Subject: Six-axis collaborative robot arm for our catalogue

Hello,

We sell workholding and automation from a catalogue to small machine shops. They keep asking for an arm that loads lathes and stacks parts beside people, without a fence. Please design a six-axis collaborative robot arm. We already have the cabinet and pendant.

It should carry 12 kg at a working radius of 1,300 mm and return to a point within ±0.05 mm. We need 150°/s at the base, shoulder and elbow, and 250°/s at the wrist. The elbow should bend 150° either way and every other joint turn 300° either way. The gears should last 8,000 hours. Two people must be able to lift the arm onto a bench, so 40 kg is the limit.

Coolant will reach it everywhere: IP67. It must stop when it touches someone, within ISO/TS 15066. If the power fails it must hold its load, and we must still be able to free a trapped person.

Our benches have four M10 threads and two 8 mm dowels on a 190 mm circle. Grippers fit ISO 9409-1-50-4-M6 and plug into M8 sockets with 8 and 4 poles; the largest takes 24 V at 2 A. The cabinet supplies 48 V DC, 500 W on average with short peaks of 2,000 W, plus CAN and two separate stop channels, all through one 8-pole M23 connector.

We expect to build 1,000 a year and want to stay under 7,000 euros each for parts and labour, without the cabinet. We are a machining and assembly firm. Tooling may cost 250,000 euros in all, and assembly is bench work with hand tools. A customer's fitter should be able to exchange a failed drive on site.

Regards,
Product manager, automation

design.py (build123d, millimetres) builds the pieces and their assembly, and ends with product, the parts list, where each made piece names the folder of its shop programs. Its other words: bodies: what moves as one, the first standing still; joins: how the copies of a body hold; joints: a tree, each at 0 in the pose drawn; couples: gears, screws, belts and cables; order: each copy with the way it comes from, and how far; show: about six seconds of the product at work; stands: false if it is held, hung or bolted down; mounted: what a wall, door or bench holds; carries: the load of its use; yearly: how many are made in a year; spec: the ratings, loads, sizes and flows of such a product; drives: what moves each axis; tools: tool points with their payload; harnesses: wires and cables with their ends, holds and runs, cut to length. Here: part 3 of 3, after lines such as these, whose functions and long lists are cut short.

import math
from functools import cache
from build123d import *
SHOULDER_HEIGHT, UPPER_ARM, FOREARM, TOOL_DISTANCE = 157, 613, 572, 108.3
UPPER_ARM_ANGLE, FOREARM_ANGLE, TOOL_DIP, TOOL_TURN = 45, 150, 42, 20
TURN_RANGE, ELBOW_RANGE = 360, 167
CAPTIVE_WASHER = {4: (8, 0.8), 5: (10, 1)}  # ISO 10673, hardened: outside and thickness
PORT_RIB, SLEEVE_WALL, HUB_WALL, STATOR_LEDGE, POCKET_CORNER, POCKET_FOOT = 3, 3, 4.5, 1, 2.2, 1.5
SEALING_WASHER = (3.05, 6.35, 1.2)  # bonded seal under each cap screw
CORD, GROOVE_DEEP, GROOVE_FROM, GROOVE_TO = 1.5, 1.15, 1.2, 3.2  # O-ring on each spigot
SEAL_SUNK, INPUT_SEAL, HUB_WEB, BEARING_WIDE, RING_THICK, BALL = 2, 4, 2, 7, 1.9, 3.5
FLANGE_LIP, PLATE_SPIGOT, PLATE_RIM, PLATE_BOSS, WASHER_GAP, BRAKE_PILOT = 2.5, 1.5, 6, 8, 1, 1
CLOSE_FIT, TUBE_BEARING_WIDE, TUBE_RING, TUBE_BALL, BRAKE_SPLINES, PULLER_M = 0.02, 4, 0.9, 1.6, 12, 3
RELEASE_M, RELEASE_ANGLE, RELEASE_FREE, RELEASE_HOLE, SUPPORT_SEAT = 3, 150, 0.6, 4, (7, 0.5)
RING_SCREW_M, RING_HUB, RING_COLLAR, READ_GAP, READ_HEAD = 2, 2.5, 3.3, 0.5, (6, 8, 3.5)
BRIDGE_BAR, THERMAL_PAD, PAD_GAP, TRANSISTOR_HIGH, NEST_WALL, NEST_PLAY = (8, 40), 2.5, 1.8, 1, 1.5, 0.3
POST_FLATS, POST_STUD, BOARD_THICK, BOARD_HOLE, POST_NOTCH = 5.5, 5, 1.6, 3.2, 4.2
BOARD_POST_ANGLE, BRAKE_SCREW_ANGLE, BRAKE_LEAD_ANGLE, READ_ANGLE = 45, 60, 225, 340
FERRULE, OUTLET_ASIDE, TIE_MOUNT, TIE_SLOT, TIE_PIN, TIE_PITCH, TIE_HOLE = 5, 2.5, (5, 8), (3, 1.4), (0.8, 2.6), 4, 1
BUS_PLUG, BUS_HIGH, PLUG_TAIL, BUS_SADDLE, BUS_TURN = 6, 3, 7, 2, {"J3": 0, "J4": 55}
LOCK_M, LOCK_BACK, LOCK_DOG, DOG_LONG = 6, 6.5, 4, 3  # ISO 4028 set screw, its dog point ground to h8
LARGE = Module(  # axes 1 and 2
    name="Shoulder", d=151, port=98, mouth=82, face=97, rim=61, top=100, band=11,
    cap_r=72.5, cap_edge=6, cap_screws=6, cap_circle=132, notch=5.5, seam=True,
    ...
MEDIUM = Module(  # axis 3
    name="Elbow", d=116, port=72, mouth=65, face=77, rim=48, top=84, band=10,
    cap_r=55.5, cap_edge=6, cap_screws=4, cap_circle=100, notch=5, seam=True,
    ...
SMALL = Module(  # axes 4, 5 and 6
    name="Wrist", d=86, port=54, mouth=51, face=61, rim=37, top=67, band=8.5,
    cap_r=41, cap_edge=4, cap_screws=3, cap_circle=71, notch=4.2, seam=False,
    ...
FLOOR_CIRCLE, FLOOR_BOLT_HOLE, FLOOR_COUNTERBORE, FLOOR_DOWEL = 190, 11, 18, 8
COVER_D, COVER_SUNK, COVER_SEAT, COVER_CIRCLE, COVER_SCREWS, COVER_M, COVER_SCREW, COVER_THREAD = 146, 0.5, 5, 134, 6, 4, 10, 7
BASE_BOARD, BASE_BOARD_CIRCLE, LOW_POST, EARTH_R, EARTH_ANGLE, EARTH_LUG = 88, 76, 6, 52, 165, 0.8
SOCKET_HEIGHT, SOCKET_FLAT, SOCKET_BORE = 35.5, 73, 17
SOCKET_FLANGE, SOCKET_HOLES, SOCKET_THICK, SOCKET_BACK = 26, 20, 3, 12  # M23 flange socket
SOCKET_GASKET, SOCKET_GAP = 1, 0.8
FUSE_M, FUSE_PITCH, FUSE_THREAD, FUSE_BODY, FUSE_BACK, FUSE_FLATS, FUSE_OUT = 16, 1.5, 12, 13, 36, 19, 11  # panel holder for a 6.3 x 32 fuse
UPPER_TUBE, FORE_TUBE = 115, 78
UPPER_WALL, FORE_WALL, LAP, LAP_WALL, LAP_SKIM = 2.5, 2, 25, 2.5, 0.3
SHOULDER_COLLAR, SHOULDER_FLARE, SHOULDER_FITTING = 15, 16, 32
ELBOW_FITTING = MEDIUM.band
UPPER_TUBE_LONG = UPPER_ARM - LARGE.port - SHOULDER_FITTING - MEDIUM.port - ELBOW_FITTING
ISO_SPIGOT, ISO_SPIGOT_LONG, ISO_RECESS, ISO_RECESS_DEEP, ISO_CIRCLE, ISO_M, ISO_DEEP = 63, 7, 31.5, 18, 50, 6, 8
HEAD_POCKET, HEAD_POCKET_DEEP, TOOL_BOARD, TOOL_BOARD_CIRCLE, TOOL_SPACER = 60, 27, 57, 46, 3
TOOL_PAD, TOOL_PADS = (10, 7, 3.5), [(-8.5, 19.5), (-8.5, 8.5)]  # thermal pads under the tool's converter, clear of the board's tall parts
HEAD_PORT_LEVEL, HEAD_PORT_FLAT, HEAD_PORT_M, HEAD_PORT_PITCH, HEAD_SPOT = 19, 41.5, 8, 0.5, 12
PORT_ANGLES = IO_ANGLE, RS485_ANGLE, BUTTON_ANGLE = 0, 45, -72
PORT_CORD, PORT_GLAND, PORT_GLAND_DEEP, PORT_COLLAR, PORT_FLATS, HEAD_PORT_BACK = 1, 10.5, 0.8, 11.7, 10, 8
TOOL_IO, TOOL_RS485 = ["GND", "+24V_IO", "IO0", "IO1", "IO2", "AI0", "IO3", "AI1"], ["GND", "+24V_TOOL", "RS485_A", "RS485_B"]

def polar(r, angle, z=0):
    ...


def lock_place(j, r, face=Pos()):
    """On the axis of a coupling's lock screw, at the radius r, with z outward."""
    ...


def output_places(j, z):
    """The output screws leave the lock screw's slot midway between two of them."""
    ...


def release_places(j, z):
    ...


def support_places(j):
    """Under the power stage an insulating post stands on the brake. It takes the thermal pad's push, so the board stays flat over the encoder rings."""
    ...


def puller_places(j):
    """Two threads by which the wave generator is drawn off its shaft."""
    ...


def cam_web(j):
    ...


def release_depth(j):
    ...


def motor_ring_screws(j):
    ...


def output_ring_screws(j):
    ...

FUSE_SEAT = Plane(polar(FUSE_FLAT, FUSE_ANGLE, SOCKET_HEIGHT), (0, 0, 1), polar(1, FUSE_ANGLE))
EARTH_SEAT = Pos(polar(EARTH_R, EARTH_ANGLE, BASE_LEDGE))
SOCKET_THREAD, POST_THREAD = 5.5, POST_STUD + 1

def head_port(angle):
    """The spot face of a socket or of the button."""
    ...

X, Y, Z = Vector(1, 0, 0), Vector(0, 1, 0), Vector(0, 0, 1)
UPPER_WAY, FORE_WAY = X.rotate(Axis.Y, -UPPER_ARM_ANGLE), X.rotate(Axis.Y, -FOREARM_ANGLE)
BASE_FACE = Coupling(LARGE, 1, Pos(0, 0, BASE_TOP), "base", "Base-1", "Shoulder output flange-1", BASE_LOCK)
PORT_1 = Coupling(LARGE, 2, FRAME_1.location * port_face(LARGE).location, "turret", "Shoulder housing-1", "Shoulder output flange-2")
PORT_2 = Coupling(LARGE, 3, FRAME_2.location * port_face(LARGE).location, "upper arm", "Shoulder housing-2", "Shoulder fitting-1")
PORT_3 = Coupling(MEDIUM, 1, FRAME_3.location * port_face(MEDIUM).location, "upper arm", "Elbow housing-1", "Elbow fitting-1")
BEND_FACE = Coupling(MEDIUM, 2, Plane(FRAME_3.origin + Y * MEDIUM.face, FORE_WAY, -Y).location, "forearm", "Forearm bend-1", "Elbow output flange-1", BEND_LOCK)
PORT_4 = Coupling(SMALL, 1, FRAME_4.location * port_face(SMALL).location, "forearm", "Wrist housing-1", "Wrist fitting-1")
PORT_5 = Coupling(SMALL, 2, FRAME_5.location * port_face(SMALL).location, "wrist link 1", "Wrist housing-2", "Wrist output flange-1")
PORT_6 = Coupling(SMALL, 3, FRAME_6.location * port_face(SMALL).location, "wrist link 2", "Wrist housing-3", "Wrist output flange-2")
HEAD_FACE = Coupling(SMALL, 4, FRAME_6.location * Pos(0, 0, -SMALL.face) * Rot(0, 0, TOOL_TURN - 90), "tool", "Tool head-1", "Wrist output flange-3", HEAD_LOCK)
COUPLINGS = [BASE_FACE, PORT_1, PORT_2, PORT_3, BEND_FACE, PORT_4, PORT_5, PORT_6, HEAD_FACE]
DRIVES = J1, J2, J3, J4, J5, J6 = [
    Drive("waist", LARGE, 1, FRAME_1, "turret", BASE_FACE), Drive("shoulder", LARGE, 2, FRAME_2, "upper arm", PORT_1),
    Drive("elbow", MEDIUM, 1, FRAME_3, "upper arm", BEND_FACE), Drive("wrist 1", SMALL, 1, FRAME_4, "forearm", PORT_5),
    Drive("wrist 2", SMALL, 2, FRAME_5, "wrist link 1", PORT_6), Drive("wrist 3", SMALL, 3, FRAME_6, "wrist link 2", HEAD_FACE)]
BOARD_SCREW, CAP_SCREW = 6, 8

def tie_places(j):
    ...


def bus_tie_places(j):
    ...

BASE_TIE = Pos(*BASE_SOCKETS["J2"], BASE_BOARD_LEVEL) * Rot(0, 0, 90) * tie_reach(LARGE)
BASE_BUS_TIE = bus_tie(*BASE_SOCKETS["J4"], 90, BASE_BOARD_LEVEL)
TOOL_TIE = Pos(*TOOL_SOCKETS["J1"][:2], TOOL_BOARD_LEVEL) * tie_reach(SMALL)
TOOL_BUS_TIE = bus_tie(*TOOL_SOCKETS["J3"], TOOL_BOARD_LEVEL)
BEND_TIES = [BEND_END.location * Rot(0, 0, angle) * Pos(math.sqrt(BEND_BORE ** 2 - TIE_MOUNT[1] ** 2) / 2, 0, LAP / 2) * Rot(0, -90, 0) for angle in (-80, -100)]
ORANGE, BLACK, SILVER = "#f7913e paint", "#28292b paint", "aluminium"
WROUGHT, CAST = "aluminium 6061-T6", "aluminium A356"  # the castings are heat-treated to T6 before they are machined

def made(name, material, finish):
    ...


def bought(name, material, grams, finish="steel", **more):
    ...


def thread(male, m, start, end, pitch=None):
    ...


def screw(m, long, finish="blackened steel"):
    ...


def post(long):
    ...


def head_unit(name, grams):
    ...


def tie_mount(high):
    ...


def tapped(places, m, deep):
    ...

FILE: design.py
def o_ring(j):
    """A stock size, drawn as it lies stretched in its groove."""
    return bought(f"O-ring {j.pilot - 4} x {CORD}, NBR 70", "rubber NBR", round(j.pilot / 150, 1), "black rubber")

def module_pieces(j):
    g, n = j.grams, j.name
    gear = f"strain wave reducer, hat type, size {j.gear}, {j.ratio}:1, with crossed roller bearing and Oldham coupling"
    motor = f"frameless motor {j.stator_d} x {j.stack}, 48 V {j.watts} W, {j.motor_nm} N m"
    brake = f"spring-applied brake {j.brake_nm} N m, 48 V" + ", with hand release screws" * bool(j.release_screw)
    bearing = {"bought": f"BEARING {j.bearing}"} if j is not LARGE else bought(f"ball bearing {j.bearing}-2RS, {j.journal} x {j.bearing_d} x {BEARING_WIDE}", "steel", g["bearing"] / 2)
    steady = bought(f"ball bearing {j.tube_bearing}-ZZ, {j.tube_seat} x {j.tube_bearing_d} x {TUBE_BEARING_WIDE}", "steel", round(j.tube_seat / 8, 1))
    race_threads = [thread(False, j.gear_m, p.position, p.position + Z * j.race_wide / 2) for p in output_places(j, j.race_face)]
    units = {
        "flexspline": bought(gear, "steel", g["flex"]), "circular spline": bought(gear, "steel", g["spline"], "blackened steel"),
        "wave generator": bought(gear, "steel", g["wave"], threads=tapped(puller_places(j), PULLER_M, cam_web(j))),
        "wave generator hub": bought(gear, "steel", g["wave_hub"]), "Oldham ring": bought(gear, "steel", g["oldham"], "blackened steel"),
        "outer race": bought(gear, "steel", g["outer"]), "inner race": bought(gear, "steel", g["inner"], threads=race_threads),
        "stator": bought(motor, "steel", g["stator"], "copper"), "rotor": bought(motor, "steel", g["rotor"]),
        "bearing inner": bearing, "bearing outer": bearing, "tube bearing inner": steady, "tube bearing outer": steady,
        "wave washer": bought(f"wave spring washer for a {j.bearing_d} mm bearing seat, {j.washer_free} mm free, {j.preload} N at {WASHER_GAP} mm", "spring steel", 1, flexible=True),
        "circlip": bought(f"circlip DIN 471, {j.hub_bore} mm shaft", "spring steel", round(j.hub_bore ** 2 / 300, 1), "blackened steel", flexible=True),
        "input seal": bought(f"rotary lip seal {j.journal} x {j.input_seal_d} x {INPUT_SEAL}, FKM", "rubber FKM", 3, "#6b3f2a rubber"),
        "nose seal": bought(f"rotary lip seal {j.nose_d} x {j.nose_seal_d} x {INPUT_SEAL}, FKM", "rubber FKM", 3, "#6b3f2a rubber"),
        "sealing washer": bought("bonded sealing washer {} x {} x {}, stainless with NBR lip".format(*SEALING_WASHER), "stainless steel 304", 0.2, "stainless steel"),
        "output seal": bought(f"rotary lip seal with dust lip {j.seal_in} x {j.seal_out} x {j.seal_wide}, NBR", "rubber NBR", g["seal"], "black rubber"),
        "brake": bought(brake, "steel", g["brake"], "zinc steel"), "brake disc": bought(brake, "steel", g["disc"], "blackened steel"), "brake hub": bought(brake, "steel", g["hub"]),
        "motor encoder ring": bought(f"magnetic encoder ring on hub, bore {j.ring_seat}, 17 bit", "aluminium", g["ring"], "dark grey plastic",
                                     threads=tapped(motor_ring_screws(j), RING_SCREW_M, RING_HUB)),
        "output encoder ring": bought(f"absolute magnetic encoder ring on hub, bore {j.tube_seat}, 20 bit", "aluminium", g["ring"] / 2, "dark grey plastic",
                                      threads=tapped(output_ring_screws(j), RING_SCREW_M, RING_HUB)),
        **dict.fromkeys(("motor ring screw", "output ring screw"), {"bought": f"ISO4026 M{RING_SCREW_M}x{RING_HUB}", "finish": "stainless steel"}),
        "read head": bought("magnetic encoder read head, solder-down module, 3.3 V, SPI", "FR4", 0.5, "black plastic"),
        "plate screw": screw(j.small_m, j.rear_screw), "gear screw": screw(j.gear_m, j.gear_screw), "output screw": screw(j.gear_m, j.out_screw),
        "brake screw": screw(j.small_m, j.brake_screw), "board screw": screw(3, BOARD_SCREW, "steel"), "cap screw": screw(3, CAP_SCREW, "stainless steel"),
        "wire bush": bought(f"nylon wire bush for a {j.tube_bore} mm bore", "PA6", round(j.tube_bore / 30, 1), "white plastic"),
        "tie mount": tie_mount(j.saddle), "bus tie mount": tie_mount(BUS_SADDLE), "board post": post(j.board_post), "cap post": post(j.cap_post),
        "coupling screw": bought(f"hexagon screw M{j.bolt_m} x {j.bolt_long} with captive washer, ISO 10644, 10.9, zinc flake", "steel", round(j.bolt_m ** 2 * (j.bolt_long + 14) / 185, 1), "zinc steel",
                                 threads=[thread(True, j.bolt_m, (0, 0, 0), (0, 0, CAPTIVE_WASHER[j.bolt_m][1] - j.bolt_long))]),
        "lock screw": bought(f"set screw M{LOCK_M} x {j.lock_long} with ground dog point, ISO 4028, stainless", "stainless steel 304", round(j.lock_long / 7, 1), "stainless steel",
                             threads=[thread(True, LOCK_M, (0, 0, 0), (0, 0, DOG_LONG - j.lock_long))]),
        "flange O ring": bought("O-ring {} x {}, NBR 70".format(*j.flange_ring), "rubber NBR", round(j.flange_ring[0] * j.flange_ring[1] ** 2 / 330, 1), "black rubber"),
        "O ring": o_ring(j)}
    if j.heat_bridge:
        units["thermal pad"] = bought("soft thermal pad {} x {} x {}, 6 W/mK, insulating".format(*BRIDGE_BAR, THERMAL_PAD), "silicone", 2.5, "grey rubber")
        units["board support"] = post(j.board - j.support_foot) | bought(f"insulating hexagonal spacer M3 x {j.board - j.support_foot:g}, male and female", "PA66", 0.4, "black plastic")
    if j.release_screw:
        units["release screw"] = bought(brake, "steel", 1, "zinc steel", threads=[thread(True, RELEASE_M, (0, 0, 0), (0, 0, -j.release_screw))])
        units["brake"]["threads"] = tapped(release_places(j, j.brake_back), RELEASE_M, release_depth(j)) + tapped(support_places(j), 3, POST_THREAD)
    return {**made(f"{n} housing", CAST, ORANGE), **made(f"{n} cap", "aluminium A380", BLACK), **made(f"{n} cap gasket", "foam", "black rubber"),
            **made(f"{n} output flange", "aluminium 7075-T6", "black anodised aluminium"), **made(f"{n} rotor shaft", "alloy steel 42CrMo4", "steel"),
            **made(f"{n} rear plate", WROUGHT, SILVER), **made(f"{n} wire tube", WROUGHT, SILVER),
            **made(f"{n} trim ring", "acetal (POM)", "#26272a plastic"), **made(f"{n} bearing sleeve", "stainless steel 303", "stainless steel"),
            **(made(f"{n} heat bridge", "aluminium 6063-T6", SILVER) if j.heat_bridge else {}),
            **made(f"{n} band", "rubber NBR", "#26272a rubber"), **made(f"{n} drive board", "FR4", "green plastic"),
            **{f"{n} {kind}": unit for kind, unit in units.items()}}


def bodies():
    links = {"base": ["Base-1"], "turret": [], "upper arm": ["Shoulder fitting-1", "Upper arm tube-1", "Elbow fitting-1"],
             "forearm": ["Forearm bend-1", "Forearm tube-1", "Wrist fitting-1", *numbered("Forearm tie mount", 2)], "wrist link 1": [], "wrist link 2": [],
             "tool": ["Tool head-1", "Tool board-1", *numbered("Tool thermal pad", 2), *numbered("Tool board spacer", 2), *numbered("Tool board screw", 2), *numbered("Tool port O ring", 3),
                      "Tool IO socket-1", "Tool RS485 socket-1", "Guiding button-1", "Tool tie mount-1", "Tool bus tie mount-1"]}
    for d in DRIVES:
        links[d.body] += d.copies("housing", "stator", "input seal", "bearing outer", "wave washer", "rear plate", "plate screw", "flexspline", "outer race", "gear screw",
                                  "output seal", "brake", "brake screw", "read head", "board post", "drive board", "tie mount", "board screw", "cap post", "cap gasket", "cap", "cap screw",
                                  "sealing washer", "bus tie mount", *["heat bridge", "thermal pad", "board support"] * d.j.heat_bridge, *["release screw"] * bool(d.j.release_screw))
        links[d.coupling.body] += d.copies("output flange", "inner race", "circular spline", "flange O ring", "trim ring", "output screw", "nose seal", "wire tube", "wire bush",
                                           "tube bearing inner", "output encoder ring", "output ring screw")
        links[d.rotor] = d.copies("rotor shaft", "rotor", "bearing inner", "wave generator", "Oldham ring", "wave generator hub", "circlip", "brake disc", "brake hub", "bearing sleeve",
                                  "tube bearing outer", "motor encoder ring", "motor ring screw")
    for c in COUPLINGS:
        links[c.body] += c.copies("coupling screw", "lock screw", "O ring", "band")
    return links


def numbered(piece, count):
    return [f"{piece}-{k + 1}" for k in range(count)]


def module_joins(d):
    return [[d["stator"], d["housing"], "press"],  # dropped into the heated housing, with retaining compound
            [d["input seal"], d["housing"], "press"], [d["output seal"], d["housing"], "press"], [d["nose seal"], d["output flange"], "press"],
            [d["rotor"], d["rotor shaft"], "glue"], [d["bearing sleeve"], d["rotor shaft"], "glue"], [d["tube bearing outer"], d["bearing sleeve"], "glue"],
            [d["wave generator hub"], d["rotor shaft"], "glue"], [d["brake hub"], d["rotor shaft"], "glue"],  # medium-strength retaining compound, which a puller undoes
            [d["bearing outer"], d["housing"], "glue"],  # the front bearing takes the wave generator's thrust both ways
            [d["wire tube"], d["output flange"], "glue"],  # it sets with the far end centred by its bearing
            [d["trim ring"], d.coupling["band"], "press"],  # the rubber is stretched over the ledge
            *[[inner, d["rotor shaft"], "press"] for inner in d.copies("bearing inner")],  # on a ground k5 seat, with retaining compound
            *[[bush, d["wire tube"], "glue"] for bush in d.copies("wire bush")],
            *[[d["heat bridge"], d["cap"], "glue"], [d["thermal pad"], d["heat bridge"], "glue"]] * d.j.heat_bridge,  # heat-conducting epoxy; the pad is self-adhesive
            *[[part, d["drive board"], "solder"] for part in d.copies("read head", "tie mount", "bus tie mount")]]


def joints():
    """Each range is the controller's, about the upright arm; angle is how far the axis stands from there as drawn.

    There are no hard stops, and it is the controller that keeps the wrist off the shoulder when the elbow is folded.
    """
    links = list(bodies())
    angles = [0, UPPER_ARM_ANGLE - 90, FOREARM_ANGLE - UPPER_ARM_ANGLE, FOREARM_ANGLE - 180, TOOL_DIP, TOOL_TURN]
    axes = []
    for d, on, moves, angle in zip(DRIVES, links, links[1:], angles):
        limit = ELBOW_RANGE if d is J3 else TURN_RANGE
        axes.append({"name": d.name, "type": "hinge", "on": on, "moves": moves, "at": d.at(0, 0, d.j.race_face + d.j.race_wide / 2), "axis": d.way(Z),
                     "range": [-limit - angle, limit - angle]})
    return axes + [{"name": d.rotor, "type": "hinge", "on": d.body, "moves": d.rotor, "at": d.at(0, 0, 0), "axis": d.way(Z)} for d in DRIVES]


def gearing(d):
    """With the flexspline held, the circular spline follows the wave generator at ratio + 1; on axes 1 and 2 it is the housing that turns."""
    return {"follows": d.rotor, "drive": d.name, "ratio": (d.j.ratio + 1) * (-1 if d.j is LARGE else 1), "between": [d["wave generator"], d["circular spline"]], "unit": True}


# ---------------------------------------------------------------- order of assembly
def put(copies, way=None, travel=60):
    return {"put": copies, "from": list(way), "travel": travel} if way else {"put": copies}


def group(name, *steps):
    return {"group": name, "steps": list(steps)}


def module_steps(d, port):
    """A module is built and run in on the bench, and leaves it with the coupling screws standing in its side port."""
    rear, front, far = d.way(Z), d.way(-Z), d.j.face + d.j.top
    inner, outer, bush = d.copies("bearing inner"), d.copies("bearing outer"), d.copies("wire bush")

    def each(way, *kinds):
        return [put(d.copies(*kind.split(" + ")), way, far) for kind in kinds]

    return [
        group(f"{d.name} shaft", put(d.copies("rotor shaft")), *each(rear, "rotor"), put([inner[0], outer[0]], front), put([inner[1], outer[1]], rear)),
        group(f"{d.name} flange", put(d.copies("output flange")), *each(rear, "nose seal")),
        group(f"{d.name} board", put(d.copies("drive board")), put(d.copies("read head"), front, 10), put(d.copies("tie mount", "bus tie mount"), rear, 20)),
        group(f"{d.name} module", put(d.copies("housing")), *each(rear, "stator", "input seal"), put([f"@{d.name} shaft"], rear, far),
              *each(rear, "wave washer", "rear plate", "plate screw"),
              *each(front, "flexspline + outer race + inner race + circular spline + wave generator + Oldham ring + wave generator hub", "gear screw", "circlip",
                    "flange O ring", "output seal", "trim ring"),
              put([f"@{d.name} flange"], front, far), *each(front, "output screw"),
              *each(rear, "brake + brake disc + brake hub" + " + release screw" * bool(d.j.release_screw), "brake screw", "bearing sleeve", "wire tube", "tube bearing inner + tube bearing outer"),
              *each(rear, "motor encoder ring"), *radial_screws(d.copies("motor ring screw"), [d.place * p for p in motor_ring_screws(d.j)], 5),
              *each(rear, "output encoder ring"), *radial_screws(d.copies("output ring screw"), [d.output * p for p in output_ring_screws(d.j)], 5),
              put(bush[:1], front), put(bush[1:], rear),
              *each(rear, "board post", "cap post", *["board support"] * d.j.heat_bridge), put([f"@{d.name} board"], rear), *each(rear, "board screw"),
              put(d.coupling.copies("O ring"), front, 20), standing_screws(port))]


def radial_screws(copies, places, travel):
    return [put([copy], [round(v, 7) for v in Plane(place).z_dir], travel) for copy, place in zip(copies, places)]


def cap_steps(d):
    rear, cap = d.way(Z), d.copies("cap")
    bench = [group(f"{d.name} cap", put(cap), put(d.copies("heat bridge"), d.way(-Z)), put(d.copies("thermal pad"), d.way(-Z)))] * d.j.heat_bridge
    return bench + [put(copies, rear, 80) for copies in (d.copies("cap gasket"), [f"@{d.name} cap"] if bench else cap, d.copies("sealing washer"), d.copies("cap screw"))]


def standing_screws(c):
    return put(c.copies("coupling screw"), c.way(Z), 30)  # they stand half a turn loose until the other half is twisted on


def twist_on(name, c, side):
    """The notches pass over the screw heads and a twist takes the slots under them. The lock screw clocks the halves and keeps them from twisting back.

    A torque wrench then tightens the screws through the gap (M5 6 N m, M4 3 N m), and the band is stretched over it. The wrench takes the maker's
    thin open-ended inserts: 7 across flats, 3 thick and 17 wide, which swings 72 degrees, and 8 across flats, 3.5 thick and 19 wide, which swings 81.
    """
    return [{**put([f"@{name}"], c.way(Z * side), 40), "turn": {"at": c.at(0, 0, 0), "axis": c.way(Z), "angle": -side * c.j.twist}},
            *radial_screws(c.copies("lock screw"), [lock_place(c.j, c.j.port_r, c.locked)], 25),
            {"put": c.copies("band"), "in_place": "opened"}]  # a closed ring: it waits stretched on the barrel beside the gap and is slid in


def order():
    head = HEAD_FACE.way(Z)
    steps = [
        group("base board", put(["Base board-1"]), put(["Base tie mount-1", "Base bus tie mount-1"], Z, 20)),
        group("base hatch", put(["Base cover-1"]), put(["Base cover O ring-1"], Z, 20), put(numbered("Base board post", 4), Z), put(["@base board"], Z),
              put(numbered("Base board screw", 4), Z)),
        put(["Base-1"]), put(["@base hatch"], -Z), put(numbered("Base cover screw", COVER_SCREWS), -Z),
        put(["Fuse holder O ring-1"], FUSE_SEAT.z_dir), put(["Fuse holder-1"], FUSE_SEAT.z_dir),
        put(["Earth screw-1"], Z), put(["Socket gasket-1"], Y), put(["Base socket-1"], Y), put(numbered("Socket screw", 4), Y), standing_screws(BASE_FACE),
        *module_steps(J1, PORT_1), *twist_on("waist module", BASE_FACE, 1),
        *module_steps(J2, PORT_2), *twist_on("shoulder module", PORT_1, 1),
        # The two tube links are bonded in a jig that clocks their couplings, and painted after that, so that the seams do not show
        group("upper link", put(["Upper arm tube-1"]), put(["Shoulder fitting-1"], -UPPER_WAY), put(["Elbow fitting-1"], UPPER_WAY),
              put(PORT_2.copies("O ring"), -UPPER_WAY, 20), put(PORT_3.copies("O ring"), UPPER_WAY, 20)),
        *twist_on("upper link", PORT_2, 1),
        *module_steps(J3, PORT_3), *twist_on("elbow module", PORT_3, -1),
        group("fore link", put(["Forearm bend-1"]), put(numbered("Forearm tie mount", 2), FORE_WAY), put(["Forearm tube-1"], FORE_WAY), put(["Wrist fitting-1"], FORE_WAY),
              put(PORT_4.copies("O ring"), FORE_WAY, 20), standing_screws(BEND_FACE)),
        *twist_on("fore link", BEND_FACE, -1),
        *module_steps(J4, PORT_4), *twist_on("wrist 1 module", PORT_4, -1),
        *module_steps(J5, PORT_5), *twist_on("wrist 2 module", PORT_5, -1),
        *module_steps(J6, PORT_6), *twist_on("wrist 3 module", PORT_6, -1),
        group("tool board", put(["Tool board-1"]), put(["Tool tie mount-1", "Tool bus tie mount-1"], head, 20)),
        group("tool end", put(["Tool head-1"]), put(numbered("Tool board spacer", 2), head), put(numbered("Tool thermal pad", 2), head),
              put(["@tool board"], head), put(numbered("Tool board screw", 2), head),
              *[put([seal], HEAD_FACE.way(polar(1, angle))) for seal, angle in zip(numbered("Tool port O ring", 3), PORT_ANGLES)],
              put(["Tool IO socket-1"], HEAD_FACE.way(polar(1, IO_ANGLE))), put(["Tool RS485 socket-1"], HEAD_FACE.way(polar(1, RS485_ANGLE))),
              put(["Guiding button-1"], HEAD_FACE.way(polar(1, BUTTON_ANGLE))), standing_screws(HEAD_FACE)),
        *twist_on("tool end", HEAD_FACE, -1)]
    return steps + [step for d in DRIVES for step in cap_steps(d)]


# ---------------------------------------------------------------- wiring
# Rails:  48 V, 10.4 A typical and 42 A for half a second, from the cabinet through the M23 socket and the slow 16 A fuse, which is changed from outside,
#         then from board to board: in 2.1 mm2 as far as the elbow, where a 6.3 A fuse guards the 0.85 and 0.5 mm2 beyond it.
#         3.3 V, 0.3 A for the logic from a converter on each board. 0, 12 or 24 V for the tool, from the tool board: it is off until it is commanded,
#         is measured, and cuts out at 2.1 A in all or at 1.4 A on the 8-pole socket.
# Earth:  from the M23 socket to its own screw in the base, whose thread is masked from the anodising.
# Stop:   two channels, each with its own contact in the cabinet, pole, self-resetting fuse and wire. Either alone takes the torque off and closes all six brakes.
#         A, 24 V, feeds each drive's 12 V converter for the gate drivers and holds a transistor in the brake's return on.
#         B, 48 V, feeds the brake coils and lets the pulses through to the gate drivers. The brakes are lifted in turn and held at half voltage: 0.4 A at most.
#         The cabinet drops each for 1 ms in turn, and every drive measures both, so a wire that touches 48 V or the other channel is found and stops the arm.
#         At a stop the drives ramp down, and after 0.5 s the cabinet opens both channels, whatever the drives do. No turning motor can feed them.
#         The 48 V stays on for encoders, bus and tool, so a gripper keeps its load.
#         Braking energy goes back along the 48 V pair to the cabinet's resistor, which cuts in at 51 V. If that way is open, a comparator in each drive
#         blocks its bridge at 55 V and drops its brake; the motors' own 45 V cannot raise the bus further.
# Rescue: while the cabinet's release button is held, B is closed and A gets only 5 V: the chosen joint lifts its brake, and all gate drivers stay dead.
#         Without power or with a dead board, axes 1 to 3 are freed by the release screws under their caps, and a wrist is turned against its brake by hand.
# Motors: each on the three half bridges of its own drive board, by its leads and plug J5. Brakes: on that board's two low-side switches, by plug J6.
# Sensors: each joint's three encoder read heads and its thermistor are soldered to its board. The guiding button is on J7 of the tool board.
# Bus:    one twisted CAN pair from the M23 socket through the base board and the six drive boards to the tool board, which terminates it.
# Links:  fine-stranded PTFE wire, loose in the hollow shafts and tied to a soldered bridge behind every terminal and latching plug; a braid parts power from bus.
#         Through the axes of two full turns each pole is four thin wires, which bear the whole twist within the hollow shaft:
#         2380 degrees a metre of 2550 on axes 1 and 2, and 3490 of 3950 on the wrists.
LINKS = [  # name, power wire, wires to a pole, amps, and the free lengths from hold to hold of the power wires and of the bus
    ("Waist", "AWG20", 4, 10.4, [335], [340]), ("Shoulder", "AWG20", 4, 7.9, [305], [300]), ("Upper arm", "AWG14", 1, 4.7, [200, 148, 148, 190], [200, 148, 148, 185]),
    ("Forearm", "AWG18", 1, 2.9, [280, 370, 155], [275, 370, 155]), ("Wrist 1", "AWG26", 4, 2.2, [190], [192]), ("Wrist 2", "AWG26", 4, 1.6, [195], [192]),
    ("Tool", "AWG26", 4, 1.1, [158], [160])]
LEADS = {LARGE: ("AWG14", 58, 55), MEDIUM: ("AWG16", 45, 42), SMALL: ("AWG20", 36, 32)}  # motor wire, free lengths of the motor's and of the brake's leads
LANES = {J1: (20, 120), J2: (-45, 45), J3: (20, 120), J4: (20, 120), J5: (-80, 0), J6: (20, 120)}  # the sides of each hollow shaft on which power and bus lie without crossing
TIE_RISE = 15  # toward the port the power wires leave their tie rising, and arch over the board's edge
TAPE_IN = 75  # the wires are taped to the tubes so far in from the couplings
BUS = [(net, f"AWG28 {colour} PTFE flex", amps) for net, colour, amps in (("STOP_A", "orange", 0.1), ("CANH", "blue", 0.05), ("CANL", "white", 0.05), ("STOP_B", "yellow", 0.4))]
INLET_BUS = [(net + "_IN" * net.startswith("STOP"), *wire) for net, *wire in BUS]
TOOL_BUS = [wire if wire[0].startswith("CAN") else None for wire in BUS]
CORE_COLOURS = ["white", "brown", "green", "yellow", "grey", "pink", "blue", "red"]  # DIN 47100


def harness(name, after, first, via, second, wires, holds=(), each=1, **run):
    """Wires from pin to like pin of two ends. Where each pin has several, they share its current and are crimped into one ferrule."""
    return {"name": name, "after": after, "ends": {"a": first, "b": second}, "holds": dict(holds), "runs": [{"via": ["a", *via, "b"], **run}],
            "wires": [[wire[0], f"a.{pin}", f"b.{pin}", wire[1], round(wire[2] / each, 2)] for pin, wire in enumerate(wires, 1) if wire for _ in range(each)]}


def power_pair(size, amps, plus="+48V", kind="PTFE flex"):
    return [(plus, f"{size} red {kind}", amps), ("GND", f"{size} black {kind}", amps)]


def through_tube(d, lane):
    """From the board down the hollow shaft, where the wires take up the joint's turn as twist."""
    j = d.j
    return [d.at(polar(j.tube_bore / 4, LANES[d][lane < 0], j.tube_end + (j.tube_foot - j.tube_end) * k / 3)) for k in range(4)]


def through_port(d, lane):
    """From the board through its notch, past the motor and out of the side port."""
    j, side = d.j, lane * d.j.wire_way / 5
    r = (j.stator_d / 2 + SLEEVE_WALL + j.r - j.wall) / 2
    return [d.at(r, side, j.board), d.at(r, side, j.pilot / 2 - 4), d.at(j.r + 3, side, j.wire_way), d.at(j.port + 2, side, 0)]


def tape(tube, middle, way, bore, lane):
    """On the lower wall of a bore that runs along way."""
    wall = Y.cross(way) * math.copysign(bore / 2 - 2 - lane / 2, way.X)
    return {"by": "tape", "on": tube, "at": list(Vector(*middle) + wall.rotate(Axis((0, 0, 0), way), 10 * lane)), "along": list(way)}


def tie(mount, place, high, rise=0):
    wires = Plane(place * Pos(0, 0, high) * Rot(0, -rise, 0))
    return {"tie": mount, "at": list(wires.origin), "along": list(wires.x_dir)}


def link_ways(lane):
    """For each link its holds in the tubes, and the points along which it is led from each hold to the next."""
    upper = [tape("Upper arm tube-1", c.at(0, 0, z), UPPER_WAY, UPPER_TUBE - 2 * UPPER_WALL, lane)
             for c, z in ((PORT_2, TAPE_IN), (PORT_2, (SHOULDER_FITTING + UPPER_TUBE_LONG + ELBOW_FITTING) / 2), (PORT_3, TAPE_IN))]
    fore = [tie(numbered("Forearm tie mount", 2)[lane < 0], BEND_FACE.place * BEND_TIES[lane < 0], BUS_HIGH + 0.3),
            tape("Forearm tube-1", PORT_4.at(0, 0, TAPE_IN), FORE_WAY, FORE_TUBE - 2 * FORE_WALL, lane)]
    loop = {1: [[-10, 6, 28], [-34, 4, 34], [-36, -20, 40], [-10, -20, 48]], -1: [[-20, 4, 26], [-38, -4, 32], [-30, -28, 38], [-8, -22, 44]]}[lane]  # lets the hatch come out
    return [([], [loop + through_tube(J1, lane)[::-1]]), ([], [through_port(J1, lane) + through_tube(J2, lane)[::-1]]),
            (upper, [through_port(J2, lane), [], [], through_port(J3, lane)[::-1]]), (fore, [through_tube(J3, lane), [], through_port(J4, lane)[::-1]]),
            ([], [through_tube(J4, lane) + through_port(J5, lane)[::-1]]), ([], [through_tube(J5, lane) + through_port(J6, lane)[::-1]]), ([], [through_tube(J6, lane)])]


def node(board, side, mounts, places, high, tail, **more):
    """One side of a board: its power terminal and its bus socket, each with the tie behind it and the length between. Side 1 looks to the port, 2 to the tube."""
    ties = [tie(*sizes) | more for sizes in zip(mounts, places, (high, BUS_HIGH), (TIE_RISE * (side == 1), 0))]
    return [({"board": board, "ref": f"J{ref}", "out": list(Plane(place).x_dir), **more}, hold, long)
            for ref, place, hold, long in zip((side, side + 2), places, ties, (tail, PLUG_TAIL))]


def link_harnesses():
    """A link is threaded past the motor, or taped into its tube, on the bench. As a coupling is closed, its tail is drawn through the neighbour's hollow shaft or port."""
    def drive(d, side, **more):
        return node(d["drive board"], side, d.copies("tie mount", "bus tie mount")[side - 1::2],
                    [d.place * places(d.j)[side - 1] for places in (tie_places, bus_tie_places)], d.j.terminal_high, d.j.tie_behind, **more)

    def bench(d):
        return d.copies("board screw")[-1]

    base = node("Base board-1", 2, ["Base tie mount-1", "Base bus tie mount-1"], [BASE_TIE, BASE_BUS_TIE], LARGE.terminal_high, LARGE.tie_behind)
    tool = node("Tool board-1", 1, ["Tool tie mount-1", "Tool bus tie mount-1"], [HEAD_FACE.place * TOOL_TIE, HEAD_FACE.place * TOOL_BUS_TIE], SMALL.terminal_high, SMALL.tie_behind)
    chain = [("Socket screw-4", base, drive(J1, 2, after="@waist module")),
             (bench(J1), drive(J1, 1), drive(J2, 2, after="@shoulder module")),
             (PORT_3["O ring"], drive(J2, 1, after="@upper link"), drive(J3, 1, after="@elbow module")),
             (PORT_4["O ring"], drive(J3, 2, after="@fore link"), drive(J4, 1, after="@wrist 1 module")),
             (bench(J5), drive(J4, 2, after="@wrist 2 module"), drive(J5, 1)),
             (bench(J6), drive(J5, 2, after="@wrist 3 module"), drive(J6, 1)),
             ("Guiding button-1", drive(J6, 2, after="@tool end"), tool)]
    for (name, size, each, amps, *lengths), (after, first, second), *ways in zip(LINKS, chain, link_ways(1), link_ways(-1)):
        kinds = [("power", power_pair(size, amps, "+48V_OUT>+48V" if name == "Forearm" else "+48V"), {"each": each, "cover": "braid"}),
                 ("bus", TOOL_BUS if name == "Tool" else BUS, {"cover": "twisted"})]
        for (kind, wires, run), (a, tie_a, tail_a), (b, tie_b, tail_b), free, (between, points) in zip(kinds, first, second, lengths, ways):
            holds = {"tie a": tie_a, **{f"hold {k}": hold for k, hold in enumerate(between, 1)}, "tie b": tie_b}
            via = [step for hold, long, way in zip(holds, free, points) for step in (hold, long, *way)]
            yield harness(f"{name} {kind}", after, a, [tail_a, *via, "tie b", tail_b], b, wires, holds, **run)


def module_leads(d):
    """Motor and brake come with their leads, which are plugged in under the board."""
    j, (size, motor_long, brake_long) = d.j, LEADS[d.j]
    name, level, outside = d.name.capitalize(), j.brake_foot + j.brake_high / 3, j.brake_d / 2 + j.wire_way * 0.6

    def lead(kind, r, angle, z, out):
        return {"on": d[kind], "by": "lead", "at": d.at(polar(r, angle, z)), "out": d.way(out), "row": d.way(polar(1, angle + 90))}

    def plug(ref):
        return {"board": d["drive board"], "ref": ref, "after": f"@{d.name} board"}

    return [harness(f"{name} motor", d["stator"], lead("stator", j.lead_r, j.lead_angle, j.stack_to + j.coil_end, Z),
                    [motor_long, d.at(polar(outside, j.lead_angle + 2, level + 5))], plug("J5"),
                    [(f"PHASE_{phase}", f"{size} {colour} silicone", j.motor_amps) for phase, colour in zip("UVW", ("yellow", "red", "black"))]),
            harness(f"{name} brake", d["brake"], lead("brake", j.brake_d / 2, BRAKE_LEAD_ANGLE, level, polar(1, BRAKE_LEAD_ANGLE)),
                    [brake_long, d.at(polar(outside, BRAKE_LEAD_ANGLE + 5, level + 9))], plug("J6"),
                    [(net, f"AWG26 {colour} silicone", round(48 / j.brake_ohms, 2)) for net, colour in (("STOP_B", "red"), ("BRAKE", "blue"))])]


def base_leads():
    """Each way to the board has one turn, which lets it come out with the cover. The wires are soldered to the socket on the bench and fed in with it"""
    def cups(x, z, pitch=4.5):
        return {"on": "Base socket-1", "by": "solder", "at": [x, SOCKET_FLAT + SOCKET_GAP - SOCKET_BACK, SOCKET_HEIGHT + z], "out": list(-Y), "row": list(-X), "pitch": pitch}

    lug = {"on": "Earth screw-1", "by": "ring M4", "at": list(EARTH_SEAT.position), "out": list(polar(1, EARTH_ANGLE - 100)), "row": list(Z)}
    tabs = {"on": "Fuse holder-1", "by": "spade 6.3", "at": list(FUSE_SEAT.offset(-FUSE_BACK).origin), "out": list(-FUSE_SEAT.z_dir), "row": list(Z), "pitch": 7}
    power = {"name": "Inlet power", "after": "Socket screw-4", "ends": {"socket": cups(0, -4), "fuse": tabs, "board": {"board": "Base board-1", "ref": "J1"}},
             "holds": {"fork": {"at": [10, -4, 40], "along": list(-Y)}},
             "runs": [["socket", 69, "fork"], ["fuse", 24, "fork"], ["fork", 160, [22, -28, 40], [45, -18, 34], [48, 12, 24], [30, 38, 23], [10, 44, 23], "board"]],
             "wires": [[net, start, end, f"AWG14 {colour} silicone", LINKS[0][3]] for net, start, end, colour in (
                 ("+48V_IN", "socket.1", "fuse.1", "red"), ("+48V", "fuse.2", "board.1", "red"), ("GND", "socket.2", "board.2", "black"))]}
    return [power, harness("Inlet bus", "Socket screw-4", cups(0, 4, 3), [165, [-3, 38, 42], [-20, 18, 46], [-44, 26, 41], [-30, 46, 28]], {"board": "Base board-1", "ref": "J3"}, INLET_BUS, cover="twisted"),
            harness("Earth", "Socket screw-4", cups(-5, 0), [70], lug, [("PE", "AWG14 green-yellow silicone", 0)])]


def tool_leads():
    for name, angle, ref, nets, long, amps in (("Tool IO socket", IO_ANGLE, "J5", TOOL_IO, 29, 1.4), ("Tool RS485 socket", RS485_ANGLE, "J6", TOOL_RS485, 27, 2.1),
                                               ("Guiding button", BUTTON_ANGLE, "J7", ["GUIDE", "GND"], 27, 0.1)):
        back = {"on": f"{name}-1", "by": "lead", "at": HEAD_FACE.at(head_port(angle).offset(-HEAD_PORT_BACK).origin), "out": HEAD_FACE.way(polar(-1, angle)), "pitch": 0.9}
        yield harness(f"{name} leads", "Guiding button-1", back, [long], {"board": "Tool board-1", "ref": ref, "fitted_in_place": True},
                      [(net, f"AWG26 {colour} PTFE", amps if net.startswith(("GND", "+24V")) else 0.1) for net, colour in zip(nets, CORE_COLOURS)])

product = {
    "name": "Six-axis collaborative robot arm, 1300 mm, 12 kg",
    "yearly": 1000,
    "pieces": {
        **made("Base", WROUGHT, "#45474b anodised aluminium"), **made("Base board", "FR4", "green plastic"), **made("Socket gasket", "rubber NBR", "black rubber"),
        **made("Base cover", WROUGHT, "#45474b anodised aluminium"), "Base cover O ring": o_ring(MEDIUM),
        "Base cover screw": {"bought": f"ISO10642 M{COVER_M}x{COVER_SCREW}", "finish": "stainless steel"},
        "Base tie mount": tie_mount(LARGE.saddle), "Base bus tie mount": tie_mount(BUS_SADDLE),
        "Base board post": post(LOW_POST), "Base board screw": screw(3, BOARD_SCREW, "steel"), "Socket screw": screw(3, CAP_SCREW, "stainless steel"),
        "Earth screw": screw(4, BOARD_SCREW, "stainless steel"), "Base socket": bought("M23 flange socket, 8 poles, 28 A, IP67", "brass", 55, "chrome"),
        "Fuse holder": bought("panel fuse holder, 20 A, IP67, with a slow 16 A fuse 6.3 x 32, 125 V DC", "PA66", 14, "black plastic",
                              threads=[thread(True, FUSE_M, (0, 0, 0), (0, 0, -FUSE_THREAD), FUSE_PITCH)]),
        "Fuse holder O ring": {"bought": f"ORING {FUSE_M}x{CORD}"},
        **module_pieces(LARGE), **module_pieces(MEDIUM), **module_pieces(SMALL),
        **made("Shoulder fitting", WROUGHT, ORANGE), **made("Upper arm tube", WROUGHT, ORANGE), **made("Elbow fitting", WROUGHT, SILVER),
        **made("Forearm bend", CAST, ORANGE), **made("Forearm tube", WROUGHT, ORANGE), **made("Wrist fitting", WROUGHT, ORANGE),
        "Forearm tie mount": bought("cable tie mount {} x {} x {}".format(*TIE_MOUNT, BUS_SADDLE), "PA6", 0.1, "white plastic"),
        **made("Tool head", WROUGHT, SILVER), **made("Tool board", "FR4", "green plastic"), "Tool tie mount": tie_mount(SMALL.saddle), "Tool bus tie mount": tie_mount(BUS_SADDLE),
        "Tool thermal pad": bought("soft thermal pad {} x {} x {}, 6 W/mK, insulating".format(*TOOL_PAD), "silicone", 2.2, "grey rubber"),
        "Tool board spacer": bought(f"spacer sleeve {BOARD_HOLE} x 6 x {TOOL_SPACER}", "brass", 0.5, "nickel"), "Tool board screw": screw(3, CAP_SCREW, "steel"),
        "Tool IO socket": head_unit("M8 panel socket, 8 poles, IP67, with leads", 6), "Tool RS485 socket": head_unit("M8 panel socket, 4 poles, IP67, with leads", 6),
        "Tool port O ring": {"bought": f"ORING {HEAD_PORT_M}x{PORT_CORD}"}, "Guiding button": head_unit("push button, 8 mm, IP67, with leads", 4)},
    "bodies": bodies(),
    "joins": [*[join for d in DRIVES for join in module_joins(d)],  # every screw and post is also set in medium thread locker
              *[[c["band"], c.slotted, "press"] for c in COUPLINGS],  # the rubber is stretched on
              *[[c["lock screw"], c.tapped, "glue"] for c in COUPLINGS],  # thread sealant; one of these holes serves for the leak test
              ["Shoulder fitting-1", "Upper arm tube-1", "glue"], ["Elbow fitting-1", "Upper arm tube-1", "glue"],
              ["Forearm bend-1", "Forearm tube-1", "glue"], ["Wrist fitting-1", "Forearm tube-1", "glue"],
              *[[pad, "Tool head-1", "glue"] for pad in numbered("Tool thermal pad", 2)],  # the pads are self-adhesive
              *[[mount, "Forearm bend-1", "glue"] for mount in numbered("Forearm tie mount", 2)],
              *[[f"{end} {mount}-1", f"{end} board-1", "solder"] for end in ("Base", "Tool") for mount in ("tie mount", "bus tie mount")]],
    "joints": joints(),
    "couples": [gearing(d) for d in DRIVES],
    "drives": [{"joint": d.name, "by": d.copies("stator", "rotor"), "rated": d.j.rated, "peak": d.j.peak, "speed": d.j.speed, "brake": True} for d in DRIVES],
    "tools": [{"on": "Tool head-1", "at": J6.at(0, 0, -TOOL_DISTANCE), "payload_kg": 12}],
    "order": order(),
    "harnesses": [*base_leads(), *[lead for d in DRIVES for lead in module_leads(d)], *link_harnesses(), *tool_leads()],
    "show": [
        {"move": {"waist": 35, "shoulder": 65, "elbow": -15, "wrist 1": 50, "wrist 2": 48, "wrist 3": 0}, "seconds": 1.2},
        {"move": {"waist": 35, "shoulder": 88, "elbow": -18, "wrist 1": 70, "wrist 2": 48, "wrist 3": -90}, "seconds": 0.8},
        {"move": {"waist": 35, "shoulder": 55, "elbow": -25, "wrist 1": 30, "wrist 2": 48, "wrist 3": -90}, "seconds": 0.7},
        {"move": {"waist": 170, "shoulder": 70, "elbow": -50, "wrist 1": 20, "wrist 2": -30, "wrist 3": 275}, "seconds": 1.5},
        {"move": {"waist": 170, "shoulder": 100, "elbow": -40, "wrist 1": 60, "wrist 2": 48, "wrist 3": 275}, "seconds": 0.8},
        {"move": {"waist": 0, "shoulder": 0, "elbow": 0, "wrist 1": 0, "wrist 2": 0, "wrist 3": 0}, "seconds": 1.5}],
    "carries": [{"on": ["Tool head-1"], "newtons": 118}],
    "stands": False,
    "mounted": ["Base-1"],
    "spec": {"grams": 36000, "volts": 48, "watts": 500, "ip": 67, "mates": [["Tool head-1", f"PCD {ISO_CIRCLE}"], ["Base-1", f"PCD {FLOOR_CIRCLE}"]]},
}
